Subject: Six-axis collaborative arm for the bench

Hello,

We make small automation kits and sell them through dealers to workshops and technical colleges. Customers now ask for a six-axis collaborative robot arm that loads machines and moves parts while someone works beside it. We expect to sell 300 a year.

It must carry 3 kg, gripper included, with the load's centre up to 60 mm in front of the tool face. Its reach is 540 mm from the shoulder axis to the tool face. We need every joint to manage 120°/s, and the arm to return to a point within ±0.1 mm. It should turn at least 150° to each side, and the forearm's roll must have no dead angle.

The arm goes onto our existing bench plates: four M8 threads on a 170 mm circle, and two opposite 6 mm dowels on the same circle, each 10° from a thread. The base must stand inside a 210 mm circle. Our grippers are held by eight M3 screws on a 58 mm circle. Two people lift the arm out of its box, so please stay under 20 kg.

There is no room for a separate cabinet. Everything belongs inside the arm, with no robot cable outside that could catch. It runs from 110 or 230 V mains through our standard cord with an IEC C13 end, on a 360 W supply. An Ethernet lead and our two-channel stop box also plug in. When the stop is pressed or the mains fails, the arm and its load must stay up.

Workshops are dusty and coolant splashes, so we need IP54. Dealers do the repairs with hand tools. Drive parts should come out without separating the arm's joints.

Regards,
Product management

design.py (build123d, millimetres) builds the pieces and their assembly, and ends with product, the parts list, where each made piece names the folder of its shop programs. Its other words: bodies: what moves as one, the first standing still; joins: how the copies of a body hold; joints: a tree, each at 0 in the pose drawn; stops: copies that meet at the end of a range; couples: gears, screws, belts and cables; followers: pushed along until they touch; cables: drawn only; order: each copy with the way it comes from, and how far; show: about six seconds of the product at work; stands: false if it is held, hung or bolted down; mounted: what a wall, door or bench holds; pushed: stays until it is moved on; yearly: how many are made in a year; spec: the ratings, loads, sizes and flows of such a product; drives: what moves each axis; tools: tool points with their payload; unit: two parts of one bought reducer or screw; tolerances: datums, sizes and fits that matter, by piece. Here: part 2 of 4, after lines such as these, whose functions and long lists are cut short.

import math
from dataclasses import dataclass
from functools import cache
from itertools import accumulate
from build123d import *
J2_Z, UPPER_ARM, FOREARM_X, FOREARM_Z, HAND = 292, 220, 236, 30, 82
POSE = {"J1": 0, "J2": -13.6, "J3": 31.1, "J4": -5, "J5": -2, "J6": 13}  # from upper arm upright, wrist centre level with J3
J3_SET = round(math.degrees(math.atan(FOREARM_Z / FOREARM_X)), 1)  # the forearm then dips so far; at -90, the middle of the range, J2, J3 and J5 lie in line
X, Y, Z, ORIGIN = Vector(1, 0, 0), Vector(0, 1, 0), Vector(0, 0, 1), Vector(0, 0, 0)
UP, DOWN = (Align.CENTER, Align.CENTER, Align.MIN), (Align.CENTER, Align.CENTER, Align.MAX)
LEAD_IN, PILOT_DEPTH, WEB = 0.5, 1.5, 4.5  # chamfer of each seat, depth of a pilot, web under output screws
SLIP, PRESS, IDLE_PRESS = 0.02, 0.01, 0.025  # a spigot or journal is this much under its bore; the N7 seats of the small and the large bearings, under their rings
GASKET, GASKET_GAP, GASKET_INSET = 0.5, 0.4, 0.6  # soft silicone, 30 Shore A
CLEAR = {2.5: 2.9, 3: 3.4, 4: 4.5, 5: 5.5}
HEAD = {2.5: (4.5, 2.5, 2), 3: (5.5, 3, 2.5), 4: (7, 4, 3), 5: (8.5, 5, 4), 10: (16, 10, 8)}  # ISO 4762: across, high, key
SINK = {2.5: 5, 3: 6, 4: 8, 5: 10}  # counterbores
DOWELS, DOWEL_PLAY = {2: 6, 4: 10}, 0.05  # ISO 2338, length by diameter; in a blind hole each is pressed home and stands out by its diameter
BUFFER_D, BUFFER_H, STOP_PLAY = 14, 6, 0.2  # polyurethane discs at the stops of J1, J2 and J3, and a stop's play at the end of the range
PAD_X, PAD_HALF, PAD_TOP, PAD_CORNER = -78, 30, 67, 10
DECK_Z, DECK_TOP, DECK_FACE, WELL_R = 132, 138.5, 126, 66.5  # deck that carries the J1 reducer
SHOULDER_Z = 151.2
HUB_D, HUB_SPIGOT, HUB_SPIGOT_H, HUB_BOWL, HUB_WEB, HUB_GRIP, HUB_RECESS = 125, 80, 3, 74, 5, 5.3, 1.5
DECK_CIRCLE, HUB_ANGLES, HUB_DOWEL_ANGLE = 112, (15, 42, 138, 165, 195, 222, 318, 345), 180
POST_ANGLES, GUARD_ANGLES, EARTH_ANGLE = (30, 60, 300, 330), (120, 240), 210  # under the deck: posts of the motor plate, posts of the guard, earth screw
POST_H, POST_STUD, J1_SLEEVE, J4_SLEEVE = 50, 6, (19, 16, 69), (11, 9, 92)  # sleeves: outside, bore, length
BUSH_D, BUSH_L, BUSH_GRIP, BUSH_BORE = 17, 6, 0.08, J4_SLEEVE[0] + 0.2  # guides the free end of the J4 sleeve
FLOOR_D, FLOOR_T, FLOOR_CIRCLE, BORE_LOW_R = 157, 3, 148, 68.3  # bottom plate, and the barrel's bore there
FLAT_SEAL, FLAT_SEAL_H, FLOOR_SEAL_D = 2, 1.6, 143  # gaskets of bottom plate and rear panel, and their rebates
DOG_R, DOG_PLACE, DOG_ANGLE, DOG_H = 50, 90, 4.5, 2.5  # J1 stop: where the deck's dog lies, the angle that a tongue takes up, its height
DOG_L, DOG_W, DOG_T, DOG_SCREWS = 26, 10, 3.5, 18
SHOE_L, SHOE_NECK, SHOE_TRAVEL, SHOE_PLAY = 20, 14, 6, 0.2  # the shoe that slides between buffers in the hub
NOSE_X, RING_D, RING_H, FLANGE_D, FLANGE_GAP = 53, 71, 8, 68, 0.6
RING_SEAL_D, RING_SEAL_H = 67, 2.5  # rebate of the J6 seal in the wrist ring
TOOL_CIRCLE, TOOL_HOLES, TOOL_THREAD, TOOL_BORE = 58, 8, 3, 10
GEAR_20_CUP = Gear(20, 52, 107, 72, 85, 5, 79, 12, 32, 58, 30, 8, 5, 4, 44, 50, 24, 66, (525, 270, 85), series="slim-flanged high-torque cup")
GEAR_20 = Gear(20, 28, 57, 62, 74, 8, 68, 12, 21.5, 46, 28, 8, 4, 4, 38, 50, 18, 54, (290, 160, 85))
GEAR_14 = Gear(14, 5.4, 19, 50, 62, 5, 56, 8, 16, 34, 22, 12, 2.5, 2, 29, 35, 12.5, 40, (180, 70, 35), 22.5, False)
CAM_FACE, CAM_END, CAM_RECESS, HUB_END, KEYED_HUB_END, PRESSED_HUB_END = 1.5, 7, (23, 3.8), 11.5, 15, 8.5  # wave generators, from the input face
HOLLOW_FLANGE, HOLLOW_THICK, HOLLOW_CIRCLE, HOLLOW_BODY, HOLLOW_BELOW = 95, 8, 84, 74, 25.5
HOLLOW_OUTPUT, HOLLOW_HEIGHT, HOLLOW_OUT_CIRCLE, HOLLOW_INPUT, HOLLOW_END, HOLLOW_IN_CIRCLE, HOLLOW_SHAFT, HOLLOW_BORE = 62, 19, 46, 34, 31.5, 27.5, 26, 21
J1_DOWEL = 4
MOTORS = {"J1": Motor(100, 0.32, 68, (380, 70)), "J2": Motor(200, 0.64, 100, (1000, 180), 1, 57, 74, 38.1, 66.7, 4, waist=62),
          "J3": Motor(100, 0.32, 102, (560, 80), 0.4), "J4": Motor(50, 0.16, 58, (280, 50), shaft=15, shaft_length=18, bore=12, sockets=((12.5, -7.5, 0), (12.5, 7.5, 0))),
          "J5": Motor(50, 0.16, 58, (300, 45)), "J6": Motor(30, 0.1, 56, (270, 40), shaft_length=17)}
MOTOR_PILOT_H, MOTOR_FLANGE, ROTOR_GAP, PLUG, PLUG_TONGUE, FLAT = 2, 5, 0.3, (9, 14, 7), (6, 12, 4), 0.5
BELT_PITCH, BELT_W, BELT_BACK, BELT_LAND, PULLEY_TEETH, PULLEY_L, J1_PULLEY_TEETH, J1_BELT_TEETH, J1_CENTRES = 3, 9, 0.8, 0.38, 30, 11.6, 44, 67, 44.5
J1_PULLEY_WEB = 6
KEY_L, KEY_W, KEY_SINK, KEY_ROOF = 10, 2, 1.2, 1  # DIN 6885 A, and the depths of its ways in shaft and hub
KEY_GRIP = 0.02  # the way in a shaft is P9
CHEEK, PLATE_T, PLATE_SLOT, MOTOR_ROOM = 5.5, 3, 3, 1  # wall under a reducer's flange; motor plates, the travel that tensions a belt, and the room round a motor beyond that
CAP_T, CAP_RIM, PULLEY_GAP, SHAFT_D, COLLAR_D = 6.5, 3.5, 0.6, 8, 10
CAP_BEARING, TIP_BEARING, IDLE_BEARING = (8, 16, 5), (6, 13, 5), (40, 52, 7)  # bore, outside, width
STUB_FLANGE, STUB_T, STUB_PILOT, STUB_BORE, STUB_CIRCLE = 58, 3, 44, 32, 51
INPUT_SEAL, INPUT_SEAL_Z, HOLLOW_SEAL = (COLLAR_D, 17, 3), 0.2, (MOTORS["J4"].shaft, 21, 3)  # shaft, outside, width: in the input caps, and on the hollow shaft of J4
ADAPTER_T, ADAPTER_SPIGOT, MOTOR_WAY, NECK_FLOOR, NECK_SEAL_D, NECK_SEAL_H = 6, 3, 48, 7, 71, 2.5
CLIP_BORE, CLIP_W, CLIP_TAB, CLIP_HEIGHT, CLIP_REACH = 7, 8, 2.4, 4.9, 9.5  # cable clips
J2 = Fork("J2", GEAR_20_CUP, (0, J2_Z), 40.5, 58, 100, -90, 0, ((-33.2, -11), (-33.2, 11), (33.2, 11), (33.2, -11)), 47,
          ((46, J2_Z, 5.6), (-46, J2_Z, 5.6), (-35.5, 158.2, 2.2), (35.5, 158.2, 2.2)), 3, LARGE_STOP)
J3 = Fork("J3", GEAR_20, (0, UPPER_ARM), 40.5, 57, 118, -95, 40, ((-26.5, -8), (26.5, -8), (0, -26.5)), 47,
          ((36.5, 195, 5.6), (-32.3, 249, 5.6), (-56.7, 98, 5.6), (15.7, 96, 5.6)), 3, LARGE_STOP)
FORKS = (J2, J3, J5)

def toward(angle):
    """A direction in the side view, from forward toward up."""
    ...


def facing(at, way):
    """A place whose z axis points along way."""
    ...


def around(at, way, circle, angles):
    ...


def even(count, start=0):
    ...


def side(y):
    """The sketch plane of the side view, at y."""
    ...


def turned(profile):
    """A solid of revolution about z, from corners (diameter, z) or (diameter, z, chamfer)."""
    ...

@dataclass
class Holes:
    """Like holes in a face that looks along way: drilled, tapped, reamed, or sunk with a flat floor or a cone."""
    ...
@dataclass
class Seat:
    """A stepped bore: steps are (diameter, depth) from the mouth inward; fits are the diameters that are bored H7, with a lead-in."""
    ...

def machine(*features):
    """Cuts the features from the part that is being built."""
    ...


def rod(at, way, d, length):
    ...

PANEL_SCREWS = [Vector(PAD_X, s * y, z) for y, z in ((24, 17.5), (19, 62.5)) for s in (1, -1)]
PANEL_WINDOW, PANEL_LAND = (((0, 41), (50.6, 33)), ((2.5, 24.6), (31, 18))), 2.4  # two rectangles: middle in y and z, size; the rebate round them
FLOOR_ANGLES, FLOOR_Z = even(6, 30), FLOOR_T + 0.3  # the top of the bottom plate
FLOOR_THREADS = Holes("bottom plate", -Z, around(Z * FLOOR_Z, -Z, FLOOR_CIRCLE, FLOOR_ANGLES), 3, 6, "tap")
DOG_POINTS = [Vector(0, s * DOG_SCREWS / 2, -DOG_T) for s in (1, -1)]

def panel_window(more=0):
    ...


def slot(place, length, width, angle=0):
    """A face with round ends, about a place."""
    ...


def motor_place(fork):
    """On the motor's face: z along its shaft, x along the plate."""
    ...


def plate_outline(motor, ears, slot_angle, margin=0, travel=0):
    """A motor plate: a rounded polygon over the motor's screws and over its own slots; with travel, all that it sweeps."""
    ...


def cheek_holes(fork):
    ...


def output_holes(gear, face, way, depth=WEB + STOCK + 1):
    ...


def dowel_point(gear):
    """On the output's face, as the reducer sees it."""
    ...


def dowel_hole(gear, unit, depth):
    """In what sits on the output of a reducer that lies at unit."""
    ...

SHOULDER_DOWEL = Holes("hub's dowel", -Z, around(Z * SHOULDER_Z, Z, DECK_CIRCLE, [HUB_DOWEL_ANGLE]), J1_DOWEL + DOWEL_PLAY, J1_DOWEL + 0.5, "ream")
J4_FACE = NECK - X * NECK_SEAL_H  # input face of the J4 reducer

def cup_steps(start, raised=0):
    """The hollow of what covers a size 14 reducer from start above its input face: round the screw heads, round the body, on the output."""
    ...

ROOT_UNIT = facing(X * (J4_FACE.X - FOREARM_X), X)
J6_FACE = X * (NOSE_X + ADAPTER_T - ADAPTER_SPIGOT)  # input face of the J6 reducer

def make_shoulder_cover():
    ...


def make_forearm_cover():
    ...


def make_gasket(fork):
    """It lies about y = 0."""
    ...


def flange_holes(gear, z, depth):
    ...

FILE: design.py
def cap_profile(gear):
    outside, boss, spigot, floor = CAP_BEARING[1] - PRESS, gear.circle - 7, gear.pilot - SLIP, -0.5 - CAP_BEARING[2]
    seal, nose = INPUT_SEAL[1], INPUT_SEAL_Z + INPUT_SEAL[2]
    return [(CAP_BEARING[1] - 3, -CAP_T), (boss, -CAP_T, LEAD_IN), (boss, -CAP_RIM), (gear.flange, -CAP_RIM, LEAD_IN), (gear.flange, 0), (spigot, 0), (spigot, 1, 0.3),
            (seal + 4.5, 1), (seal + 4.5, nose, 0.3), (seal, nose, 0.3), (seal, INPUT_SEAL_Z), (outside, INPUT_SEAL_Z - 0.3), (outside, floor), (CAP_BEARING[1] - 3, floor)]


def make_input_cap(gear):
    """Closes a reducer, and carries the shaft seal and the bearing next to the pulley."""
    with BuildPart() as cap:
        add(turned(cap_profile(gear)))
        machine(flange_holes(gear, -CAP_RIM, CAP_RIM))
    return cap.part


PULLEY_Z = -CAP_T - PULLEY_GAP - PULLEY_L / 2  # middle of the belt
GENERATOR_KEY_Z, SHAFT_FLAT = (CAM_RECESS[1] + KEYED_HUB_END) / 2, 4
KEY_TOP = SHAFT_D / 2 - KEY_SINK + KEY_W


def generator_screw_z(gear):
    return (CAM_END + (KEYED_HUB_END if gear.keyed else HUB_END)) / 2


def key_place(z):
    """On the floor of a shaft's keyway: x along the shaft, z outward."""
    return Location(Plane((SHAFT_D / 2 - KEY_SINK, 0, z), x_dir=Z, z_dir=X))


def keyway(z):
    return slot(key_place(z), KEY_L, KEY_W - KEY_GRIP)


def shaft_keys(gear):
    return [PULLEY_Z] + [GENERATOR_KEY_Z] * gear.keyed


def shaft_profile(gear):
    end, seat, free, tip = PULLEY_Z - PULLEY_L / 2 - 1, -CAP_T + 0.5, SHAFT_D - SLIP, TIP_BEARING[0] - 0.01
    tight, shoulder, top = SHAFT_D + PRESS / 2, gear.cup_depth - 0.3, gear.cup_depth + TIP_BEARING[2]  # k5 under the cap's bearing
    return [(0, end), (free, end, LEAD_IN), (free, seat - 0.3), (tight, seat), (tight, -0.5), (COLLAR_D, -0.5, 0.3), (COLLAR_D, CAM_RECESS[1]),
            (free, CAM_RECESS[1]), (free, shoulder, 0.3), (tip, shoulder), (tip, top, LEAD_IN), (0, top)]


def make_input_shaft(gear):
    """Takes the belt's torque to the wave generator; the seal runs on its collar."""
    with BuildPart() as shaft:
        add(turned(shaft_profile(gear)))
        extrude([keyway(z) for z in shaft_keys(gear)], amount=KEY_W, dir=X, mode=Mode.SUBTRACT)
        if not gear.keyed:
            with Locations((SHAFT_D - FLAT, 0, generator_screw_z(gear))):
                Box(SHAFT_D, 2 * SHAFT_D, SHAFT_FLAT, mode=Mode.SUBTRACT)
    return shaft.part


STUB_L, JOURNAL = CHEEK + 1 + IDLE_BEARING[2] + 1, IDLE_BEARING[0] - SLIP
STUB_PROFILE = [(STUB_BORE, -STUB_T, LEAD_IN), (STUB_FLANGE, -STUB_T, LEAD_IN), (STUB_FLANGE, 0), (STUB_PILOT - SLIP, 0), (STUB_PILOT - SLIP, CHEEK, LEAD_IN),
                (JOURNAL, CHEEK), (JOURNAL, STUB_L, 0.8), (STUB_BORE, STUB_L, LEAD_IN)]
STUB_HOLES = Holes("screws", -Z, around(-Z * STUB_T, -Z, STUB_CIRCLE, even(4, 45)), CLEAR[3], STUB_T + 1)


def make_idle_stub():
    """z = 0 is its seat on the cheek; the bearing floats on its journal."""
    with BuildPart() as stub:
        add(turned(STUB_PROFILE))
        machine(STUB_HOLES)
    return stub.part


def sleeve_profile(outside, bore, length, collar, wall):
    """z = 0 is the underside of the collar; the barb lies behind the wall. Both mouths are broken for the cables."""
    seat, barb, tube, catch = outside + 0.04, outside + 2 * BARB, outside - 0.1, wall + 0.1
    return [(bore, -1, 0.6), (collar, -1, 0.3), (collar, 0), (seat, 0), (seat, catch), (barb, catch), (barb, catch + 0.3), (tube, catch + 1.6), (tube, length, 0.2), (bore, length, 0.4)]


BARB = 0.3
SLEEVES = {"Stub liner": (STUB_BORE, STUB_BORE - 3, STUB_T + STUB_L + 2.5, STUB_BORE + 4, STUB_T + STUB_L), "J1 cable sleeve": (*J1_SLEEVE, 25, HUB_WEB - HUB_RECESS),
           "J4 cable sleeve": (*J4_SLEEVE, 15, WEB)}
SLIT_W, SLIT_END, J4_SLITS = 1.5, 12, (X, Y)  # crossed slits part the barbed end of the J4 sleeve into four spring fingers: width, end, normals


def make_sleeve(name, slits=()):
    """Snaps into its bore; keeps the cables off turning metal."""
    with BuildPart() as sleeve:
        add(turned(sleeve_profile(*SLEEVES[name])))
        for normal in slits:
            with BuildSketch(Plane(Z * SLIT_END, x_dir=normal, z_dir=-Z)):
                Rectangle(SLIT_W, SLEEVES[name][3] + 2)
            extrude(amount=SLIT_END + 2, mode=Mode.SUBTRACT)
    return sleeve.part


BUSH_PROFILE = [(BUSH_BORE, 0, LEAD_IN), (BUSH_D + BUSH_GRIP, 0, 0.3), (BUSH_D + BUSH_GRIP, BUSH_L, LEAD_IN), (BUSH_BORE, BUSH_L, 0.8)]


def make_sleeve_bush():
    """Keeps the J4 cable sleeve off the spinning shaft. It goes into the motor's rear cover once the wave generator is on, and the plugs lap over it."""
    with BuildPart() as bush:
        add(turned(BUSH_PROFILE))
    return bush.part


ADAPTER_WAY, ADAPTER_NOSE = 17, 1
ADAPTER_BORE = [(ADAPTER_WAY, 2.3 - ADAPTER_T), (MOTORS["J4"].pilot, 2.3 - ADAPTER_T), (MOTORS["J4"].pilot, -ADAPTER_T, LEAD_IN)]
ADAPTER_PROFILE = [(GEAR_14.flange - SLIP, -ADAPTER_T, LEAD_IN), (GEAR_14.flange - SLIP, 0, 0.3), (GEAR_14.pilot - SLIP, 0), (GEAR_14.pilot - SLIP, ADAPTER_NOSE, 0.3),
                   (ADAPTER_WAY, ADAPTER_NOSE), *ADAPTER_BORE]
RING_BACK = ADAPTER_SPIGOT - ADAPTER_T
RING_SEAL_Z = RING_BACK + RING_H - RING_SEAL_H
RING_PROFILE = [(GEAR_14.flange - SLIP, -ADAPTER_T, LEAD_IN), (GEAR_14.flange - SLIP, RING_BACK), (RING_D, RING_BACK, 0.3), (RING_D, RING_BACK + RING_H, LEAD_IN),
                (RING_SEAL_D, RING_BACK + RING_H, 0.3), (RING_SEAL_D, RING_SEAL_Z), (GEAR_14.flange, RING_SEAL_Z, LEAD_IN), (GEAR_14.flange, 0), (ADAPTER_WAY, 0), *ADAPTER_BORE]
ADAPTER_SINK = 3.2
MOTOR_POINTS = around(ORIGIN, Z, MOTORS["J4"].circle, even(4, 45))
ADAPTER_HOLES = [Holes("reducer screws", Z, flange_holes(GEAR_14, 0, 0).at, CLEAR[3], ADAPTER_T + 1),
                 Holes("motor screws", Z, MOTOR_POINTS, CLEAR[3], ADAPTER_T + 1, above=ADAPTER_NOSE), Holes("motor screws", Z, MOTOR_POINTS, SINK[3], ADAPTER_SINK, "sink", ADAPTER_NOSE)]


def make_motor_adapter():
    """Its bore centres the J4 motor, and its spigot the reducer."""
    with BuildPart() as adapter:
        add(turned(ADAPTER_PROFILE))
        machine(*ADAPTER_HOLES)
    return adapter.part


def make_wrist_ring():
    """The black ring is the adapter of the J6 motor."""
    with BuildPart() as ring:
        add(turned(RING_PROFILE))
        machine(*ADAPTER_HOLES)
    return ring.part


FLANGE_BACK, FLANGE_FACE, FLANGE_SINK = RING_BACK + RING_H + FLANGE_GAP, HAND - J6_FACE.X, 2.6
(SKIRT, SKIRT_Z), (CUP, CUP_Z), (PILOT, PILOT_Z) = cup_steps(0)
FLANGE_PROFILE = [(TOOL_BORE, FLANGE_FACE, LEAD_IN), (FLANGE_D, FLANGE_FACE, 0.8), (FLANGE_D, FLANGE_BACK, 0.3), (SKIRT, FLANGE_BACK, 0.3), (SKIRT, SKIRT_Z), (CUP, SKIRT_Z),
                  (CUP, CUP_Z), (PILOT, CUP_Z, LEAD_IN), (PILOT, PILOT_Z), (TOOL_BORE, PILOT_Z)]
FLANGE_SCREWS = output_holes(GEAR_14, Z * FLANGE_FACE, Z, FLANGE_FACE - PILOT_Z + 1)
FLANGE_HOLES = [FLANGE_SCREWS, Holes("output screws", Z, FLANGE_SCREWS.at, SINK[GEAR_14.out_thread], FLANGE_SINK, "sink"),
                Holes("tool", Z, around(Z * FLANGE_FACE, Z, TOOL_CIRCLE, even(TOOL_HOLES)), TOOL_THREAD, 8, "tap")]
FLANGE_DOWEL = dowel_hole(GEAR_14, Location(), GEAR_14.dowel + 0.3)


def make_tool_flange():
    with BuildPart() as flange:
        add(turned(FLANGE_PROFILE))
        machine(*FLANGE_HOLES, FLANGE_DOWEL)
    return flange.part


J1_UNIT_Z = DECK_Z - HOLLOW_THICK
J1_OUTPUT_Z = J1_UNIT_Z + HOLLOW_HEIGHT
HUB_LOW, HUB_BOWL_Z, HUB_TOP = J1_OUTPUT_Z - PILOT_DEPTH, J1_OUTPUT_Z + HUB_WEB, SHOULDER_Z + HUB_SPIGOT_H
HUB_PROFILE = [(HUB_D, HUB_LOW, 1), (HUB_D, SHOULDER_Z, 0.3), (HUB_SPIGOT - SLIP, SHOULDER_Z), (HUB_SPIGOT - SLIP, HUB_TOP, LEAD_IN), (HUB_BOWL, HUB_TOP, 1), (HUB_BOWL, HUB_BOWL_Z),
               (J1_SLEEVE[0], HUB_BOWL_Z, LEAD_IN), (J1_SLEEVE[0], J1_OUTPUT_Z + HUB_RECESS), (HOLLOW_SHAFT + 2, J1_OUTPUT_Z + HUB_RECESS),
               (HOLLOW_SHAFT + 2, J1_OUTPUT_Z), (HOLLOW_OUTPUT, J1_OUTPUT_Z), (HOLLOW_OUTPUT, HUB_LOW, LEAD_IN)]
HUB_POINTS, HUB_T = around(Z * HUB_LOW, Z, DECK_CIRCLE, HUB_ANGLES), SHOULDER_Z - HUB_LOW
J1_DOWEL_POINT = around(Z * J1_OUTPUT_Z, Z, HOLLOW_OUT_CIRCLE, [22.5])[0]
HUB_HOLES = [Holes("output screws", -Z, around(Z * J1_OUTPUT_Z, Z, HOLLOW_OUT_CIRCLE, even(8)), CLEAR[4], HUB_WEB + 1),
             Holes("shoulder screws", -Z, HUB_POINTS, CLEAR[4], HUB_T + 1), Holes("shoulder screws", -Z, HUB_POINTS, SINK[4], HUB_T - HUB_GRIP, "sink"),
             Holes("output's dowel", -Z, [J1_DOWEL_POINT], J1_DOWEL, HUB_WEB + 1, "ream")]
J1_DOWEL_OUT = DOWELS[J1_DOWEL] - HUB_WEB  # pressed through the hub's web, flush in the bowl; it slips into the reducer, whose bearing takes no blow
HUB_DOWEL = Holes("shoulder's dowel", Z, SHOULDER_DOWEL.at, J1_DOWEL, DOWELS[J1_DOWEL] - J1_DOWEL, "ream")
SHOE = Rot(0, 0, DOG_PLACE + 180) * Pos(DOG_R, 0, SHOULDER_Z)
SHOE_BUFFERS = [SHOE * Pos(0, s * (SHOE_L + BUFFER_D) / 2) for s in (1, -1)]
SHOE_POCKET, SHOE_WAY = slot(SHOE, SHOE_L + 2 * BUFFER_D, BUFFER_D, 90), slot(SHOE, SHOE_NECK + 2 * SHOE_TRAVEL, DOG_W + 2 * SHOE_PLAY, 90)


def make_hub():
    """Carries the shoulder on the J1 reducer; the shoulder closes the pocket of the stop shoe."""
    with BuildPart() as hub:
        add(turned(HUB_PROFILE))
        extrude(SHOE_POCKET, amount=-BUFFER_H, mode=Mode.SUBTRACT)
        extrude(SHOE_WAY, amount=-HUB_T, mode=Mode.SUBTRACT)
        machine(*HUB_HOLES, HUB_DOWEL)
    return hub.part


# ================================================================ The stop of J1
# z = 0 is the root of a tongue; its flanks point to the axis, along -x.
DOG_FLANKS = [Pos(-DOG_R, 0) * Rot(0, 0, s * DOG_ANGLE / 2) * Pos(DOG_R, s * DOG_L / 2) for s in (1, -1)]
DOG_THREADS = Holes("screws", -Z, DOG_POINTS, 3, DOG_T + 1, "tap")
DOG_OUTLINE, NECK_OUTLINE = slot(Location(), DOG_L, DOG_W, 90), slot(Location(), SHOE_NECK, DOG_W, 90)
SHOE_LEDGE, SHOE_T = BUFFER_H - HUB_T, BUFFER_H - SHOE_PLAY


def cut_tongue():
    with Locations(*DOG_FLANKS):
        Box(2 * DOG_W, DOG_L, DOG_H, align=UP, mode=Mode.SUBTRACT)


def make_stop_dog():
    """Lies in a pocket of the deck, which clocks it and takes its load; two screws hold it down."""
    with BuildPart() as dog:
        extrude(Pos(0, 0, -DOG_T) * DOG_OUTLINE, amount=DOG_T + DOG_H)
        cut_tongue()
        machine(DOG_THREADS)
    return dog.part


def shoe_outline():
    with BuildSketch(Plane.XY.offset(SHOE_LEDGE)) as head:
        RectangleRounded(BUFFER_D - 2 * SHOE_PLAY, SHOE_L, 2)
    return head.sketch.face()


def make_stop_shoe():
    """Hangs by its head in the hub, between two buffers, and meets the dog."""
    with BuildPart() as shoe:
        extrude(shoe_outline(), amount=-SHOE_T)
        extrude(Pos(0, 0, SHOE_LEDGE) * NECK_OUTLINE, amount=DOG_H - SHOE_LEDGE)
        cut_tongue()
    return shoe.part


# ================================================================ Sheet pieces
J1_EARS = [(p.X - J1_CENTRES, p.Y) for p in around(ORIGIN, Z, DECK_CIRCLE, POST_ANGLES)]
PLATES = {"J1": (J1_EARS, 0, 4), **{f.name: (f.ears, f.slide, 3) for f in FORKS}}  # slots, their direction, their screws


def make_motor_plate(name):
    """Slots let it slide to tension the belt."""
    motor, (ears, slot_angle, thread) = MOTORS[name], PLATES[name]
    with BuildPart() as plate:
        with BuildSketch():
            add(plate_outline(motor, ears, slot_angle, 2 * (thread - 3)))
            Circle(motor.pilot / 2 + 0.15, mode=Mode.SUBTRACT)
            with PolarLocations(motor.circle / 2, 4, 45):
                Circle(CLEAR[motor.thread] / 2, mode=Mode.SUBTRACT)
            with Locations(*ears):
                SlotCenterToCenter(PLATE_SLOT, CLEAR[thread], slot_angle, mode=Mode.SUBTRACT)
        extrude(amount=PLATE_T)
    return plate.part


SUPPLY_X, SUPPLY = -7, (58, 102, 33)  # its middle, and its size as it lies on the bottom plate
SUPPLY_POINTS = [(SUPPLY_X + x, y) for x in (-20, 20) for y in (-42, 42)]
STANDOFF_H, BOARD_POINTS = 40, [(x, s * y) for x, y in ((28, 48), (-22, 55)) for s in (1, -1)]
BOARD, BOARD_CORNER, BOARD_NOTCH, BOARD_T, BOARD_Z = (118, 72), 10, (46, 14, 3), 1.6, FLOOR_Z + STANDOFF_H  # the notch passes the J1 motor: wide, deep, corners
RESISTOR_AT, RESISTOR, EARTH_POINT = (40, -20), (28, 32, 1), (-48, -32)
RESISTOR_POINTS = [(RESISTOR_AT[0] - 9, RESISTOR_AT[1] + y) for y in (-10, 10)]
CLINCH_D, COUNTERSUNK = 4.2, {3: 6.72, 4: 8.96}  # ISO 10642 heads
FLOOR_POINTS = [(p.X, p.Y) for p in FLOOR_THREADS.at] + SUPPLY_POINTS + BOARD_POINTS + RESISTOR_POINTS
FLOOR_HOLES = [Holes("screws", -Z, [Vector(*p) for p in points], d, FLOOR_T + 1, kind) for points, thread in ((FLOOR_POINTS, 3), ([EARTH_POINT], 4))
               for d, kind in ((CLEAR[thread], "drill"), (COUNTERSUNK[thread], "countersink"))]


def make_bottom_plate():
    """Spreads the heat of supply and braking resistor to the foot."""
    with BuildPart() as plate:
        Cylinder(FLOOR_D / 2, FLOOR_T, align=UP)
        machine(*FLOOR_HOLES)
    return plate.part


def make_bottom_gasket():
    """It lies in a rebate inside the screws; the plate seats on metal."""
    with BuildPart() as gasket:
        with BuildSketch():
            Circle(FLOOR_SEAL_D / 2 - GASKET_INSET / 2)
            Circle(BORE_LOW_R + GASKET_INSET / 2, mode=Mode.SUBTRACT)
        extrude(amount=FLAT_SEAL)
    return gasket.part


GUARD_T, GUARD_TOP, GUARD_HALF, GUARD_FRONT, GUARD_BEND = 2, DECK_Z - POST_H, 55, 18, -35.5
GUARD_WALL, GUARD_LOW = (-48, 22), 38  # its rear wall: sides, lower edge
GUARD_POINTS = around(Z * (GUARD_TOP - GUARD_T), Z, DECK_CIRCLE, GUARD_ANGLES)
GUARD_CLIP = Pos(-CLIP_REACH, 21, GUARD_TOP - GUARD_T) * Rot(180, 0, 0)


def guard_outline():
    with BuildSketch() as outline:
        with Locations(((GUARD_FRONT + GUARD_BEND) / 2, 0)):
            RectangleRounded(GUARD_FRONT - GUARD_BEND, 2 * GUARD_HALF, 4)
        Circle(J1_SLEEVE[0] / 2 + 1, mode=Mode.SUBTRACT)
        with Locations(*[(p.X, p.Y) for p in GUARD_POINTS]):
            Circle(CLEAR[4] / 2, mode=Mode.SUBTRACT)
        with Locations((GUARD_CLIP.position.X, GUARD_CLIP.position.Y)):
            Circle(CLINCH_D / 2, mode=Mode.SUBTRACT)
    return outline.sketch


def make_guard():
    """Its roof keeps the leads off the J1 belt drive; its rear wall, earthed through the posts, parts the mains leads from the board."""
    under, inner, outer = GUARD_TOP - GUARD_T, GUARD_BEND - GUARD_T, GUARD_BEND - 2 * GUARD_T
    with BuildPart() as guard:
        with BuildSketch(Plane.XY.offset(under)):
            add(guard_outline())
        extrude(amount=GUARD_T)
        with BuildSketch(side(GUARD_WALL[1])):
            with BuildLine():
                RadiusArc((GUARD_BEND, GUARD_TOP), (outer, under - GUARD_T), -2 * GUARD_T)
                Polyline((outer, under - GUARD_T), (outer, GUARD_LOW), (inner, GUARD_LOW), (inner, under - GUARD_T))
                RadiusArc((inner, under - GUARD_T), (GUARD_BEND, under), GUARD_T)
                Line((GUARD_BEND, under), (GUARD_BEND, GUARD_TOP))
            make_face()
        extrude(amount=GUARD_WALL[1] - GUARD_WALL[0], dir=-Y)
    return guard.part


PANEL_T, PANEL_SIZE, PANEL_Z = 1.5, (57, 54), 39.5
PANEL_X = PAD_X - PANEL_T
INLET_AT, INLET_CUT = (-9, 41), (27.5, 32)  # y, z; cut-out of an IEC 60320 C14 snap-in inlet
SWITCH_AT, SWITCH_CUT = (15.5, 47.4), (13, 19.2)
SOCKETS_AT, SOCKET_D = ((19, 31), (11.5, 21.6)), 8  # M8 sockets: stop box and I/O, Ethernet
PANEL_STUD, STUD_D, STUD_L = (-1, 20.2), 4, 8  # for its earth lead


def make_panel_gasket():
    """It lies in a rebate inside the screws; the panel seats on metal. Flat, with x along the robot's y and y along its z."""
    with BuildPart() as gasket:
        with BuildSketch():
            add(Plane.YZ.offset(PAD_X).to_local_coords(panel_window(PANEL_LAND - GASKET_INSET / 2)))
            add(Plane.YZ.offset(PAD_X).to_local_coords(panel_window(0.1)), mode=Mode.SUBTRACT)
        extrude(amount=FLAT_SEAL)
    return gasket.part


def make_rear_panel():
    """Flat, with x along the robot's y and y along its z."""
    with BuildPart() as panel:
        with BuildSketch() as outline:
            with Locations((0, PANEL_Z)):
                Rectangle(*PANEL_SIZE)
            fillet(outline.vertices().group_by(Axis.Y)[-1], PAD_CORNER - 1)
            fillet(outline.vertices().group_by(Axis.Y)[0], 2)
            for at, size in ((INLET_AT, INLET_CUT), (SWITCH_AT, SWITCH_CUT)):
                with Locations(at):
                    Rectangle(*size, mode=Mode.SUBTRACT)
            for points, d in (([(p.Y, p.Z) for p in PANEL_SCREWS], CLEAR[3]), (SOCKETS_AT, SOCKET_D + 0.2), ([PANEL_STUD], STUD_D)):
                with Locations(*points):
                    Circle(d / 2, mode=Mode.SUBTRACT)
        extrude(amount=PANEL_T)
    return panel.part


# Where each cable meets the board: x, y
HEADERS = {"supply": (28.5, -38), "resistor": (28.5, -28), "arm": (0, 46), "J1": (16, 38), "stop": (-10.5, 30), "Ethernet": (-22.5, 27.5)}

def make_main_board():
    """Seen from above: x to the robot's right, y forward."""
    wide, deep, corner = BOARD_NOTCH
    with BuildPart() as board:
        with BuildSketch():
            RectangleRounded(*BOARD, BOARD_CORNER)
            with Locations((0, BOARD[1] / 2)):
                RectangleRounded(wide, 2 * deep, corner, mode=Mode.SUBTRACT)
            with Locations(*[(-y, x) for x, y in BOARD_POINTS]):
                Circle(1.6, mode=Mode.SUBTRACT)
        extrude(amount=BOARD_T)
    return board.part


# ================================================================ Bought: reducers, motors, belts
def tapped(d, points, way, depth):
    return Holes("", way, points, d, depth, "drill")


def make_gear_housing(gear):
    """Circular spline and outer ring of the crossed roller bearing, with a groove for the O-ring."""
    top, race, groove = gear.thick + gear.reach - 2, gear.cup_depth + 2.8, gear.pilot + 3.5
    with BuildPart() as housing:
        add(turned([(gear.pilot, 0), (groove, 0), (groove, 1.15), (groove + 4, 1.15), (groove + 4, 0), (gear.flange - SLIP, 0, LEAD_IN), (gear.flange - SLIP, gear.thick, 0.3),
                    (gear.body - SLIP, gear.thick), (gear.body - SLIP, top, 1), (gear.output + 0.6, top), (gear.output + 0.6, race + 3), (gear.output + 6.6, race),
                    (gear.cup + 2, gear.cup_depth), (gear.cup + 2, CAM_END + 1), (gear.cup + 0.4, CAM_END + 1), (gear.cup + 0.4, 1.2), (gear.pilot, 1.2)]))
        machine(flange_holes(gear, 0, gear.thick))
    return housing.part


def output_threads(gear):
    return tapped(gear.out_thread, around(Z * (gear.thick + gear.reach), Z, gear.out_circle, even(gear.out_count)), Z, 7 if gear.out_thread < 4 else 8)


def dowel_seat(point, d):
    return tapped(d - SLIP, [point], Z, DOWELS[d] - d)


def make_flexspline(gear, hollow=False):
    """The thin cup and the output, whose ridge runs on the crossed rollers. It seats the input shaft's bearing or, for a hollow shaft, a seal."""
    face, race, floor, (_, seat, wide), (_, seal, high) = gear.thick + gear.reach, gear.cup_depth + 2.8, gear.cup_depth, TIP_BEARING, HOLLOW_SEAL
    bearing = [(seat - 1.2, floor + wide), (seat - PRESS, floor + wide), (seat - PRESS, floor, 0.3)]
    collar = [(seat - 1.2, floor), (seal, floor), (seal, floor - high - 0.3, 0.3), (seal + 3, floor - high - 0.3), (seal + 3, floor)]
    with BuildPart() as output:
        add(turned([(gear.cup - 1.2, CAM_FACE), (gear.cup, CAM_FACE), (gear.cup, floor), (gear.output + 5.8, race), (gear.output - SLIP, race + 2.9),
                    (gear.output - SLIP, face, LEAD_IN), (seat - 1.2, face), *(collar if hollow else bearing), (gear.cup - 1.2, floor)]))
        machine(output_threads(gear), dowel_seat(dowel_point(gear), gear.dowel))
    return output.part


def set_thread(z, outside, keyed=True):
    """A radial M3 thread, from the outside to a key or a flat."""
    return tapped(3, [Vector(outside / 2, 0, z)], X, outside / 2 - (KEY_TOP if keyed else SHAFT_D / 2 - FLAT))


def cut_keyway():
    Box(SHAFT_D / 2 + KEY_ROOF, KEY_W + 2 * SLIP, 40, align=(Align.MIN, Align.CENTER, Align.CENTER), mode=Mode.SUBTRACT)


def generator_thread(gear):
    return set_thread(generator_screw_z(gear), SHAFT_D + (12 if gear.keyed else 9), gear.keyed)


def make_wave_generator(gear, hollow=False):
    """Recessed round the input cap's seal, and held by a set screw; the hollow one is pressed onto the motor's shaft, whose rear end stands on an anvil meanwhile."""
    recess, seat = CAM_RECESS
    if hollow:
        bore = MOTORS["J4"].shaft - 2 * SLIP
        hub = [(bore + 5, CAM_END), (bore + 5, PRESSED_HUB_END), (bore, PRESSED_HUB_END), (bore, CAM_FACE, 0.3)]
    else:
        outside, end = 2 * generator_thread(gear).at[0].X, KEYED_HUB_END if gear.keyed else HUB_END
        hub = [(outside, CAM_END), (outside, end), (SHAFT_D, end), (SHAFT_D, seat, 0.3), (recess, seat), (recess, CAM_FACE)]
    with BuildPart() as generator:
        add(turned([(gear.cup - 8, CAM_FACE), (gear.cup - 8, CAM_FACE + 1), (gear.cup - 4, CAM_FACE + 1), (gear.cup - 4, CAM_FACE), (gear.cup - 1.4, CAM_FACE),
                    (gear.cup - 1.4, CAM_END, LEAD_IN), *hub]))
        if gear.keyed:
            cut_keyway()
        if not hollow:
            machine(generator_thread(gear))
    return generator.part


HOLLOW_OUT_THREADS = tapped(4, around(Z * HOLLOW_HEIGHT, Z, HOLLOW_OUT_CIRCLE, even(8)), Z, 6)
HOLLOW_IN_THREADS = tapped(3, around(-Z * HOLLOW_END, Z, HOLLOW_IN_CIRCLE, even(6)), -Z, 4.5)


def make_hollow_housing():
    """z = 0 is the underside of its flange."""
    body, top = HOLLOW_BODY - SLIP, HOLLOW_HEIGHT - 2
    with BuildPart() as housing:
        add(turned([(HOLLOW_SHAFT + 0.9, -HOLLOW_BELOW), (body, -HOLLOW_BELOW, 0.8), (body, 0), (HOLLOW_FLANGE, 0), (HOLLOW_FLANGE, HOLLOW_THICK), (body, HOLLOW_THICK),
                    (body, top, 0.8), (HOLLOW_OUTPUT + 0.9, top), (HOLLOW_OUTPUT + 0.9, 2), (HOLLOW_SHAFT + 0.9, 2)]))
        with PolarLocations(HOLLOW_CIRCLE / 2, 12):
            Hole(1.75)
    return housing.part


def make_hollow_output():
    with BuildPart() as output:
        add(turned([(HOLLOW_SHAFT + 0.9, 2.3), (HOLLOW_OUTPUT - SLIP, 2.3), (HOLLOW_OUTPUT - SLIP, HOLLOW_HEIGHT, LEAD_IN), (HOLLOW_SHAFT + 0.9, HOLLOW_HEIGHT)]))
        machine(HOLLOW_OUT_THREADS, Holes("dowel", Z, [J1_DOWEL_POINT - Z * J1_UNIT_Z], J1_DOWEL + DOWEL_PLAY, J1_DOWEL_OUT + 1))
    return output.part


def make_hollow_input():
    with BuildPart() as shaft:
        add(turned([(HOLLOW_BORE, -HOLLOW_END), (HOLLOW_INPUT - SLIP, -HOLLOW_END, LEAD_IN), (HOLLOW_INPUT - SLIP, -HOLLOW_BELOW - 0.4), (HOLLOW_SHAFT, -HOLLOW_BELOW - 0.4),
                    (HOLLOW_SHAFT, HOLLOW_HEIGHT + 1, LEAD_IN), (HOLLOW_BORE, HOLLOW_HEIGHT + 1, LEAD_IN)]))
        machine(HOLLOW_IN_THREADS)
    return shaft.part


def motor_threads(motor):
    return tapped(motor.thread, around(ORIGIN, Z, motor.circle, even(4, 45)), Z, MOTOR_FLANGE if motor.waist else 8)


def rotor_profile(motor, play=0):
    """Shaft and magnets; with play, the room for them."""
    shaft, core, front, back = motor.shaft - SLIP + 2 * play, 0.52 * motor.frame + 2 * play, -10 + play, -0.5 * motor.length - play
    end, tip = 8 - motor.length - play, motor.shaft_length
    return [(motor.bore, end), (shaft, end), (shaft, back), (core, back), (core, front), (shaft, front), (shaft, tip, LEAD_IN), (motor.bore, tip)]


def plug_places(motor):
    return [Pos(x, y, -motor.length) * Rot(0, 0, angle) for x, y, angle in motor.sockets]


def make_motor_case(motor):
    """z = 0 is its face. Grooves part front flange, stator and brake, and the cover over encoder and drive."""
    with BuildPart() as case:
        Box(motor.frame, motor.frame, motor.length, align=DOWN)
        edge = 1 if motor.bore else 3.5  # the cables bend round the rear edges
        chamfer(case.edges().group_by(Axis.Z)[0], edge)
        step = [(motor.corners, -MOTOR_FLANGE), (motor.waist, -MOTOR_FLANGE)] * bool(motor.waist)
        add(turned([(0, 0), (motor.corners, 0), *step, (motor.waist or motor.corners, -motor.length, edge), (0, -motor.length)]), mode=Mode.INTERSECT)
        add(turned([(0, 0), (motor.pilot - SLIP, 0), (motor.pilot - SLIP, MOTOR_PILOT_H, 0.3), (0, MOTOR_PILOT_H)]))
        with BuildSketch(Plane.XY.offset(-9), Plane.XY.offset(20 - motor.length)):
            Circle(motor.corners)
            RectangleRounded(motor.frame - 1, motor.frame - 1, (0.42 if motor.waist else 0.3) * motor.frame, mode=Mode.SUBTRACT)
        extrude(amount=-0.6, mode=Mode.SUBTRACT)
        add(turned(rotor_profile(motor, ROTOR_GAP)), mode=Mode.SUBTRACT)
        if motor.bore:  # the rear cover leaves the whole end of the shaft open to an anvil, and seats a bush
            Hole((motor.shaft - SLIP) / 2 + ROTOR_GAP)
            machine(Seat("bush", -Z, -Z * motor.length, ((BUSH_D, BUSH_L),), (BUSH_D,)))
        with Locations(*plug_places(motor)):
            Box(*PLUG_TONGUE, align=UP, mode=Mode.SUBTRACT)
        machine(motor_threads(motor))
    return case.part


def make_motor_rotor(motor, key=0):
    """With a keyway so far from the motor's face or, on a solid shaft without one, a flat."""
    with BuildPart() as rotor:
        add(turned(rotor_profile(motor)))
        if key:
            extrude(keyway(key), amount=KEY_W, mode=Mode.SUBTRACT)
        elif not motor.bore:
            with Locations((motor.shaft - FLAT, 0, motor.shaft_length)):
                Box(motor.shaft, motor.shaft, 12, align=DOWN, mode=Mode.SUBTRACT)
    return rotor.part


def make_plug(angled=True):
    """Two power poles, and six small ones: 24 V, its 0 V, torque enable, brake supply, CAN. z = 0 is the socket's face; the cables leave along x, or straight back."""
    long, wide, high = PLUG
    with BuildPart() as plug:
        Box(*PLUG, align=DOWN)
        chamfer(plug.edges().group_by(Axis.Z)[0].sort_by(Axis.X)[0] if angled else plug.edges().group_by(Axis.Z)[0], 3 if angled else 0.6)
        Box(PLUG_TONGUE[0] + 0.04, PLUG_TONGUE[1] + 0.04, PLUG_TONGUE[2] - 0.3, align=UP)
        chamfer(plug.edges().group_by(Axis.Z)[-1], LEAD_IN)
    return plug.part


def pitch_radius(teeth):
    return teeth * BELT_PITCH / math.tau


PULLEY_THREAD = set_thread(0, 2 * (pitch_radius(PULLEY_TEETH) - BELT_LAND))


def make_pulley(teeth=PULLEY_TEETH, flanges=()):
    """HTD 3M, about z = 0; flanges: 1 above, -1 below. Each belt has one flange on each side. The large pulley is screwed to the hollow reducer."""
    r = pitch_radius(teeth) - BELT_LAND
    with BuildPart() as pulley:
        with BuildSketch():
            Circle(r)
            with PolarLocations(r, teeth):
                Polygon((0.2, -1.2), (0.2, 1.2), (-0.76, 0.92), (-1.28, 0.42), (-1.28, -0.42), (-0.76, -0.92), align=None, mode=Mode.SUBTRACT)
        extrude(amount=PULLEY_L / 2 - 1, both=True)
        for s in flanges:
            with Locations((0, 0, s * (PULLEY_L - 1) / 2)):
                Cylinder(r + 1.8, 1)
        if teeth == PULLEY_TEETH:
            Hole(SHAFT_D / 2)
            cut_keyway()
            machine(PULLEY_THREAD)
        else:
            with Locations((0, 0, (1 - PULLEY_L) / 2)):  # seat of the screws
                Cylinder(r - 2, 1)
            with Locations((0, 0, PULLEY_L / 2)):
                CounterBoreHole(HOLLOW_BORE / 2, HOLLOW_INPUT / 2, PULLEY_L - J1_PULLEY_WEB)
            with PolarLocations(HOLLOW_IN_CIRCLE / 2, 6):
                Hole(CLEAR[3] / 2)
    return pulley.part


def belt_point(s, out, teeth, centres):
    """The point s along a belt and out from its pitch line, clockwise from the top of the driven pulley; the motor's lies at x = centres."""
    r1, r2 = pitch_radius(teeth), pitch_radius(PULLEY_TEETH)
    lean = math.asin((r1 - r2) / centres)
    run, wrap = centres * math.cos(lean), r2 * (math.pi - 2 * lean)
    if s < run + wrap:
        x, r, turn, on = (0, r1, 0, s) if s < run else (centres, r2, (s - run) / r2, 0)
    else:
        s -= run + wrap
        x, r, turn, on = (centres, r2, wrap / r2, s) if s < run else (0, r1, wrap / r2 + (s - run) / r1, 0)
    angle = math.pi / 2 - lean - turn
    return Vector(x + (r + out) * math.cos(angle) + on * math.sin(angle), (r + out) * math.sin(angle) - on * math.cos(angle))


def make_belt(count, teeth, centres):
    """HTD 3M with count teeth, about z = 0."""
    tooth = ((-1, 0), (-0.8, 0.7), (-0.35, 1.15), (0.35, 1.15), (0.8, 0.7), (1, 0))
    lean = math.asin((pitch_radius(teeth) - pitch_radius(PULLEY_TEETH)) / centres)
    top1, top2 = (belt_point(s, BELT_BACK, teeth, centres) for s in (0, centres * math.cos(lean)))
    with BuildPart() as belt:
        with BuildSketch():
            with BuildLine():
                Line(top1, top2)
                ThreePointArc(top2, (centres + pitch_radius(PULLEY_TEETH) + BELT_BACK, 0), (top2.X, -top2.Y))
                Line((top2.X, -top2.Y), (top1.X, -top1.Y))
                ThreePointArc((top1.X, -top1.Y), (-pitch_radius(teeth) - BELT_BACK, 0), top1)
            make_face()
            inside = [belt_point((k + 0.5) * BELT_PITCH + u, -BELT_LAND - depth, teeth, centres) for k in range(count) for u, depth in tooth]
            Polygon(*inside[::-1], align=None, mode=Mode.SUBTRACT)
        extrude(amount=BELT_W / 2, both=True)
    return belt.part


def meshing(count, teeth, centres):
    """The turns at which a groove of the driven pulley, and of the motor's, takes a tooth of the belt."""
    driven = belt_point((count - 0.5) * BELT_PITCH, 0, teeth, centres)
    driving = belt_point((math.ceil(centres / BELT_PITCH) + 0.5) * BELT_PITCH, 0, teeth, centres) - X * centres
    return [math.degrees(math.atan2(p.Y, p.X)) for p in (driven, driving)]


# ================================================================ Bought: bearings, seals, fasteners, electrics
def make_bearing_ring(size, outer):
    bore, outside, wide = size
    split = bore + (outside - bore) / 3
    with BuildPart() as ring:
        add(turned([(split + 0.2, 0), (outside, 0, 0.3), (outside, wide, 0.3), (split + 0.2, wide)] if outer else [(bore, 0, 0.3), (split, 0), (split, wide), (bore, wide, 0.3)]))
    return ring.part


def make_lip_seal(shaft, outside, high):
    """Its back lies at z = high; the lip is drawn into the shaft, and the rubber coat into the bore."""
    lip = (outside - shaft) / 4
    with BuildPart() as seal:
        add(turned([(outside + 0.2, 0, 0.3), (outside + 0.2, high), (shaft + lip, high), (shaft - 0.5, 0.3 * high), (shaft + 0.6 * lip, 0.1 * high), (shaft + 1.9 * lip, high - 1),
                    (outside - 2, high - 1), (outside - 2, 0)]))
    return seal.part


def make_face_seal(inside, outside, deep, gap):
    """z = 0 is the floor of its rebate; its lip is drawn onto the forearm or the tool flange."""
    high = deep + gap + 0.4
    with BuildPart() as seal:
        add(turned([(inside, 0), (outside + 0.2, 0, 0.3), (outside + 0.2, high), (outside - 1.6, high), (inside + 2, deep - 0.5), (inside, deep - 0.5)]))
    return seal.part


def make_o_ring(gear):
    with BuildPart() as ring:
        Torus((gear.pilot + 5.5) / 2, 0.75)
    return ring.part


def make_blanking_plug(d, length, head):
    """z = 0 is the underside of its head; drawn as it is before its bore squeezes it."""
    with BuildPart() as plug:
        add(turned([(0, 1.2 * bool(head)), *([(head, 1.2, 0.8), (head, 0)] if head else []), (d + 0.7, 0), (d + 0.7, -length, 0.8), (d - 4, -length), (d - 4, -1), (0, -1)]))
    return plug.part


def socket(key, top, depth):
    with BuildSketch(Plane.XY.offset(top)) as hexagon:
        RegularPolygon(key / 2, 6, major_radius=False)
    extrude(hexagon.sketch, amount=-depth, mode=Mode.SUBTRACT)


@cache
def make_cap_screw(d, length):
    across, high, key = HEAD[d]
    with BuildPart() as screw:
        add(turned([(0, -length), (d, -length, 0.12 * d), (d, 0), (across, 0), (across, high, 0.1 * high), (0, high)]))
        socket(key, high, 0.55 * high)
    return screw.part


@cache
def make_button_screw(length):
    with BuildPart() as screw:
        add(turned([(0, -length), (3, -length, 0.36), (3, 0), (5.7, 0), (5.7, 0.25), (5.2, 0.66), (4, 1.25), (2.4, 1.65), (0, 1.65)]))
        socket(2, 1.65, 1.1)
    return screw.part


def make_countersunk_screw(d, length):
    with BuildPart() as screw:
        add(turned([(0, -length), (d, -length, 0.1 * d), (d, (d - COUNTERSUNK[d]) / 2), (COUNTERSUNK[d], 0), (0, 0)]))
        socket(d / 2 + 0.5, 0, 0.44 * d)
    return screw.part


def make_set_screw(length):
    with BuildPart() as screw:
        add(turned([(0, -length), (3, -length, 0.36), (3, 0), (0, 0)]))
        socket(1.5, 0, 2)
    return screw.part


def make_key():
    with BuildPart() as key:
        with BuildSketch():
            SlotOverall(KEY_L, KEY_W)
        extrude(amount=KEY_W)
        chamfer(key.edges().group_by(Axis.Z)[0] + key.edges().group_by(Axis.Z)[-1], 0.2)
    return key.part


def make_pin(d, length):
    """A dowel or a clinch stud, from z = 0."""
    with BuildPart() as pin:
        add(turned([(0, 0), (d, 0, 0.1 * d), (d, length, 0.1 * d), (0, length)]))
    return pin.part


def make_buffer():
    """Drawn as it is before its pocket squeezes it."""
    with BuildPart() as buffer:
        add(turned([(0, 0), (BUFFER_D + 0.2, 0, LEAD_IN), (BUFFER_D + 0.2, BUFFER_H, LEAD_IN), (0, BUFFER_H)]))
    return buffer.part


def make_spacer(bore, outside, high):
    with BuildPart() as spacer:
        Cylinder(outside / 2, high, align=UP)
        Hole(bore / 2)
    return spacer.part


LOCK_WASHER = (4.1, 7.6, 0.9)  # DIN 127 B


def make_lock_washer():
    """Pressed flat."""
    with BuildPart() as washer:
        add(make_spacer(*LOCK_WASHER))
        with Locations(Pos(LOCK_WASHER[1] / 2, 0, LOCK_WASHER[2] / 2) * Rot(30, 0, 0)):
            Box(LOCK_WASHER[1] / 2, 0.3, 4, mode=Mode.SUBTRACT)
    return washer.part


def make_clinch_nut():
    with BuildPart() as nut:
        add(turned([(3, -0.9), (CLINCH_D, -0.9), (CLINCH_D, 0), (6.3, 0), (6.3, 1.5), (3, 1.5)]))
    return nut.part


def make_nut(flats, high, d):
    with BuildPart() as nut:
        with BuildSketch():
            RegularPolygon(flats / 2, 6, major_radius=False)
            Circle(d / 2, mode=Mode.SUBTRACT)
        extrude(amount=high)
    return nut.part


def make_post():
    """z = 0 is the shoulder over its stud."""
    with BuildPart() as post:
        with BuildSketch():
            RegularPolygon(3.5, 6, major_radius=False)
        extrude(amount=POST_H)
        add(turned([(0, 0), (3.1, 0), (3.1, -1), (4, -1), (4, -POST_STUD, 0.4), (0, -POST_STUD)]))
        machine(tapped(4, [Z * POST_H], Z, 8))
    return post.part


STANDOFF_THREADS = [tapped(3, [Z * z], way, 8) for z, way in ((0, -Z), (STANDOFF_H, Z))]


def make_standoff():
    flats = 5.5
    with BuildPart() as standoff:
        Cylinder(0.59 * flats, STANDOFF_H, align=UP)
        chamfer(standoff.edges().filter_by(GeomType.CIRCLE), 0.08 * flats)
        with BuildSketch():
            RegularPolygon(flats / 2, 6, major_radius=False, rotation=30)
        extrude(amount=STANDOFF_H, mode=Mode.INTERSECT)
        machine(*STANDOFF_THREADS)
    return standoff.part


def make_cable_clip():
    """z = 0 is its seat and x = 0 its screw; the loop lies toward x."""
    with BuildPart() as clip:
        with BuildSketch(Plane.XZ):
            with Locations((CLIP_REACH, CLIP_HEIGHT)):
                Circle(CLIP_HEIGHT - 0.1)
            Polygon((-4, 0), (CLIP_REACH, 0), (CLIP_REACH, CLIP_TAB), (-4, CLIP_TAB), align=None)
            with Locations((CLIP_REACH, CLIP_HEIGHT)):
                Circle(CLIP_BORE / 2, mode=Mode.SUBTRACT)
        extrude(amount=CLIP_W / 2, both=True)
        Hole(CLEAR[3] / 2)
    return clip.part


SUPPLY_THREADS = tapped(3, [Vector(*p, FLOOR_Z) for p in SUPPLY_POINTS], -Z, 4)
MAINS_BLOCK, OUTPUT_BLOCK, BLOCK = Vector(SUPPLY_X - SUPPLY[0] / 2, -4, 13), Vector(SUPPLY_X + SUPPLY[0] / 2, HEADERS["supply"][1], 24), 10  # on its rear and front faces
TERMINALS = {**{name: MAINS_BLOCK + Vector(-7, y, BLOCK / 2) for name, y in (("earth", -7), ("neutral", 0), ("live", 7))},
             **{name: OUTPUT_BLOCK + Vector(BLOCK, y, 0) for name, y in (("0 V", -2), ("48 V", 2))}}


def make_power_supply():
    """A 4 x 2 inch unit in its case, cooled through its base, which lies on the bottom plate."""
    with BuildPart() as supply:
        with Locations((SUPPLY_X, 0, FLOOR_Z)):
            Box(*SUPPLY, align=UP)
        chamfer(supply.edges().filter_by(Axis.Y), 1)
        with Locations(MAINS_BLOCK - X * BLOCK / 2):
            Box(BLOCK, 23, BLOCK)
        with Locations(OUTPUT_BLOCK + X * BLOCK / 2):
            Box(BLOCK, 11, BLOCK)
        with BuildSketch(Plane.XY.offset(FLOOR_Z + SUPPLY[2])):  # ribs
            with Locations((SUPPLY_X, 0)):
                with GridLocations(0, 7, 1, 13):
                    SlotOverall(SUPPLY[0] - 14, 3)
        extrude(amount=-1.5, mode=Mode.SUBTRACT)
        machine(SUPPLY_THREADS)
    return supply.part


RESISTOR_PADS = [Vector(RESISTOR_AT[0] + 10, HEADERS["resistor"][1] + y, FLOOR_Z + RESISTOR[2]) for y in (-1.5, 1.5)]


def make_braking_resistor():
    """Thick film on a steel plate, with two leads."""
    with BuildPart() as resistor:
        with BuildSketch(Plane.XY.offset(FLOOR_Z)):
            with Locations(RESISTOR_AT):
                RectangleRounded(*RESISTOR[:2], 2)
            with Locations(*RESISTOR_POINTS):
                Circle(CLEAR[3] / 2, mode=Mode.SUBTRACT)
        extrude(amount=RESISTOR[2])
    return resistor.part


INLET_DEPTH, SWITCH_DEPTH, TAB_L, TAB_W = 24, 12.5, 8, 6.3
INLET_TABS, SWITCH_TABS = {"live": (-7, 3), "neutral": (7, 3), "earth": (0, 7)}, ((0, 0), (0, 7))


def snaps(half, wide, grip):
    """Two barbs that spring out behind the panel, at x = half."""
    with BuildSketch(Plane.XZ) as barbs:
        Polygon((half - 0.5, -PANEL_T - 7), (half + grip, -PANEL_T - 0.1), (half - 0.5, -PANEL_T - 0.1), align=None)
        mirror(about=Plane.YZ)
    extrude(barbs.sketch, amount=wide / 2, both=True)


def make_mains_inlet():
    """z = 0 is the panel's outside."""
    with BuildPart() as inlet:
        with BuildSketch():
            RectangleRounded(31, 36, 2)
        extrude(amount=3)
        with BuildSketch():
            RectangleRounded(INLET_CUT[0] - 0.4, INLET_CUT[1] - 0.4, 2.3)
        extrude(amount=-INLET_DEPTH)
        with BuildSketch(Plane.XY.offset(3)):
            Polygon((-12.3, -3.3), (12.3, -3.3), (12.3, 8.3), (7.3, 13.3), (-7.3, 13.3), (-12.3, 8.3), align=None)
        extrude(amount=-16.5, mode=Mode.SUBTRACT)
        with Locations(*[(*p, -14) for p in INLET_TABS.values()]):
            Box(2, 4, 15.5, align=UP)
        with Locations(*[(*p, -INLET_DEPTH) for p in INLET_TABS.values()]):
            Box(0.8, TAB_W, TAB_L, align=DOWN)
        with BuildSketch(Plane.XY.offset(3)):  # fuse drawer
            with Locations((0, -10.2)):
                Rectangle(24, 8)
                Rectangle(23, 7, mode=Mode.SUBTRACT)
        extrude(amount=-1.5, mode=Mode.SUBTRACT)
        snaps(INLET_CUT[0] / 2, 8, 0.8)
    return inlet.part


def make_mains_switch():
    """z = 0 is the panel's outside; drawn on."""
    with BuildPart() as switch:
        with BuildSketch():
            RectangleRounded(15, 21, 1)
        extrude(amount=2)
        Box(SWITCH_CUT[0] - 0.3, SWITCH_CUT[1] - 0.3, SWITCH_DEPTH, align=DOWN)
        with BuildSketch(Plane.YZ):
            Polygon((-8.3, 2), (8.3, 2), (8.3, 2.3), (0, 2.4), (-7.8, 5.2), align=None)
        extrude(amount=5.5, both=True)
        with Locations(*[(*p, -SWITCH_DEPTH) for p in SWITCH_TABS]):
            Box(4.8, 0.8, TAB_L, align=DOWN)
        snaps(SWITCH_CUT[0] / 2, 6, 0.6)
    return switch.part


SOCKET_L = 12


def make_panel_socket():
    """z = 0 is the panel's outside."""
    with BuildPart() as body:
        add(turned([(0, -SOCKET_L), (SOCKET_D, -SOCKET_L, LEAD_IN), (SOCKET_D, 0), (11, 0), (11, 3, LEAD_IN), (9.5, 3), (9.5, 6, 0.3), (7, 6), (7, 1), (0, 1)]))
    return body.part


TERMINAL_T, TERMINAL_R, TERMINAL_H, NUTS = 0.75, 8.5, 11, {3: (5.5, 2.4, 3), 4: (7, 3.2, 4)}


def make_ring_terminal():
    """Its barrel is bent up square."""
    with BuildPart() as terminal:
        with BuildSketch():
            Circle(4)
            Rectangle(TERMINAL_R, 2.8, align=(Align.MIN, Align.CENTER))
            Circle(2.15, mode=Mode.SUBTRACT)
        extrude(amount=TERMINAL_T)
        add(rod(X * TERMINAL_R, Z, 4.3, TERMINAL_H))
    return terminal.part


# ================================================================ Places
BASE = Rot(0, 0, -90)
SHOULDER = BASE * Rot(0, 0, POSE["J1"])
ARM = SHOULDER * Pos(J2.centre) * Rot(0, POSE["J2"], 0)
ELBOW = ARM * Pos(J3.centre) * Rot(0, POSE["J3"] + J3_SET, 0)
FOREARM = ELBOW * Pos(FOREARM_X, 0, FOREARM_Z) * Rot(POSE["J4"], 0, 0)
WRIST = FOREARM * Rot(0, POSE["J5"], 0)
TOOL = WRIST * Rot(POSE["J6"], 0, 0)
FRAMES = {"base": BASE, "shoulder": SHOULDER, "upper arm": ARM, "elbow": ELBOW, "forearm": FOREARM, "wrist": WRIST, "flange": TOOL}
LINKS = dict(zip(POSE, zip(FRAMES, list(FRAMES)[1:])))  # each joint's fixed and moving link
OUTER, INNER = ({f: FRAMES[LINKS[f.name][k]] for f in FORKS} for k in (0, 1))

# Each reducer: on its input face, z toward its output; as the fixed and as the moving link carries it
UNIT = {"J1": BASE * Pos(0, 0, J1_UNIT_Z), "J4": ELBOW * facing(J4_FACE, X), "J6": WRIST * facing(J6_FACE, X),
        **{f.name: OUTER[f] * facing(f.centre + Y * f.input_face, -Y) for f in FORKS}}
OUTPUT = {"J1": SHOULDER * Pos(0, 0, J1_UNIT_Z), "J4": FOREARM * ROOT_UNIT, "J6": TOOL * facing(J6_FACE, X),
          **{f.name: INNER[f] * facing(Y * f.input_face, -Y) for f in FORKS}}
GEARS = {"J2": GEAR_20_CUP, "J3": GEAR_20, "J4": GEAR_14, "J5": GEAR_14, "J6": GEAR_14}

# Belts: teeth of the belt, teeth of the driven pulley, centre distance; x runs from the reducer to the motor
J1_PLATE_Z = DECK_Z - POST_H - PLATE_T
BELTS = {"J1": (J1_BELT_TEETH, J1_PULLEY_TEETH, J1_CENTRES), **{f.name: (f.teeth, PULLEY_TEETH, f.centres) for f in FORKS}}
BELT = {"J1": UNIT["J1"] * Pos(0, 0, PULLEY_L / 2 - J1_PULLEY_WEB - HOLLOW_END), **{f.name: UNIT[f.name] * Pos(0, 0, PULLEY_Z) * Rot(0, 0, f.heading) for f in FORKS}}
DRIVEN = {j: BELT[j] * Rot(0, 0, meshing(*BELTS[j])[0]) for j in BELTS}
DRIVING = {j: BELT[j] * Pos(BELTS[j][2], 0, 0) * Rot(0, 0, meshing(*BELTS[j])[1]) for j in BELTS}
PLATE = {"J1": BASE * Pos(J1_CENTRES, 0, J1_PLATE_Z), **{f.name: OUTER[f] * motor_place(f) for f in FORKS}}
MOTOR = {"J1": PLATE["J1"] * Rot(0, 0, 90), "J2": PLATE["J2"], "J3": PLATE["J3"] * Rot(0, 0, 180), "J4": UNIT["J4"] * Pos(0, 0, -ADAPTER_T) * Rot(0, 0, -90),
         "J5": PLATE["J5"] * Rot(0, 0, -90), "J6": UNIT["J6"] * Pos(0, 0, -ADAPTER_T) * Rot(0, 0, 180)}
ROTOR = {j: Location(Plane(MOTOR[j].position, x_dir=Plane(DRIVING.get(j, UNIT[j])).x_dir, z_dir=Plane(MOTOR[j]).z_dir)) for j in POSE}
INPUT = {j: Location(Plane(UNIT[j].position, x_dir=Plane(DRIVEN.get(j, UNIT[j])).x_dir, z_dir=Plane(UNIT[j]).z_dir)) for j in POSE}
MOTOR_KEYS = {j: round((MOTOR[j].inverse() * DRIVING[j]).position.Z, 1) for j in BELTS}
KEYS = [*(ROTOR[j] * key_place(z) for j, z in MOTOR_KEYS.items()), *(INPUT[f.name] * key_place(PULLEY_Z) for f in FORKS),
        *(INPUT[j] * key_place(GENERATOR_KEY_Z) for j in ("J2", "J3"))]
SET_GENERATORS = ("J2", "J3", "J5", "J6")
J4_SCREWS = [UNIT["J4"] * Pos(p) for p in around(Z * GEAR_14.thick, Z, GEAR_14.circle, even(GEAR_14.count, GEAR_14.start))]  # the first is raised, as the stop
PLUGS = {j: [MOTOR[j] * p for p in plug_places(MOTORS[j])] for j in POSE}
ANGLED_PLUGS = [("J1", 0), ("J2", 0), ("J2", 1), ("J3", 0), ("J3", 1), ("J4", 0), ("J4", 1), ("J5", 0), ("J6", 0)]
STUB = {f: OUTER[f] * facing(f.centre - Y * f.seat, Y) for f in FORKS}
PANEL = BASE * Location(Plane.YZ.offset(PANEL_X))

# Earthing: on the stud a nut, the incoming lead under a nut of its own, then the leads to supply, base and panel; each lead or stack has a lock washer
EARTH, NUT_H = BASE * Pos(*EARTH_POINT, FLOOR_Z), NUTS[4][1]
ONWARD = EARTH * Pos(0, 0, 2 * NUT_H + TERMINAL_T + LOCK_WASHER[2])
EARTH_LUGS = [EARTH * Pos(0, 0, NUT_H) * Rot(0, 0, 85), *(ONWARD * Pos(0, 0, k * TERMINAL_T) * Rot(0, 0, angle) for k, angle in enumerate((20, -70, 150))),
              BASE * Rot(0, 0, EARTH_ANGLE) * facing((DECK_CIRCLE / 2, 0, DECK_Z), -Z) * Rot(0, 0, -90), PANEL * Pos(*PANEL_STUD, PANEL_T) * Rot(0, 0, 180)]
EARTH_WASHERS = [EARTH_LUGS[k] * Pos(0, 0, TERMINAL_T) for k in (0, 3, 5, 4)]
EARTH_CLAMPS = [p * Pos(0, 0, LOCK_WASHER[2]) for p in EARTH_WASHERS]


def on_panel(y, z):
    return BASE * Location(Plane((PANEL_X, y, z), x_dir=-Y, z_dir=-X))


def heads(frame, holes, grip=0):
    """Places for the screws of these holes, their heads grip above the mouths."""
    return [frame * facing(p + holes.way * grip, holes.way) for p in holes.at]


def flange_screws(joint, grip):
    """Through a cap of that grip or, without one, from the output's side."""
    places = heads(UNIT[joint], flange_holes(GEARS[joint], 0, 0), grip)
    return places if grip else [p * Pos(0, 0, -GEARS[joint].thick) * Rot(180, 0, 0) for p in places]


def set_screw_place(frame, thread, length):
    return frame * facing(thread.at[0] + X * (length - thread.depth), X)


def dowel_place(frame, point, d):
    return frame * Pos(point - Z * (DOWELS[d] - d))


def from_below(points):
    """Countersunk screws in the bottom plate."""
    return [BASE * facing((*p, FLOOR_Z - FLOOR_T), -Z) for p in points]


def cover_screws(fork, which):
    return [OUTER[fork] * facing(Vector(x, s * (fork.seam + GASKET_GAP + seat), z), Y * s) for s in (1, -1) for x, z, seat in fork.screws[which]]


def clip_place(fork):
    return OUTER[fork] * Location(Plane(cheek_holes(fork)[4].at[0], x_dir=toward(fork.heading - 90), z_dir=-Y))


if __name__ == "__main__":
    shoulder_cover, forearm_cover, gaskets = make_shoulder_cover(), make_forearm_cover(), {f: make_gasket(f) for f in FORKS}
    housing, flexspline, generator, o_ring = make_gear_housing(GEAR_14), make_flexspline(GEAR_14), make_wave_generator(GEAR_14), make_o_ring(GEAR_14)
    stub, liner, plug, clip = make_idle_stub(), make_sleeve("Stub liner"), make_plug(), make_cable_clip()
    pulley, input_pulley, input_seal, key, buffer = make_pulley(), make_pulley(flanges=(1, -1)), make_lip_seal(*INPUT_SEAL), make_key(), make_buffer()
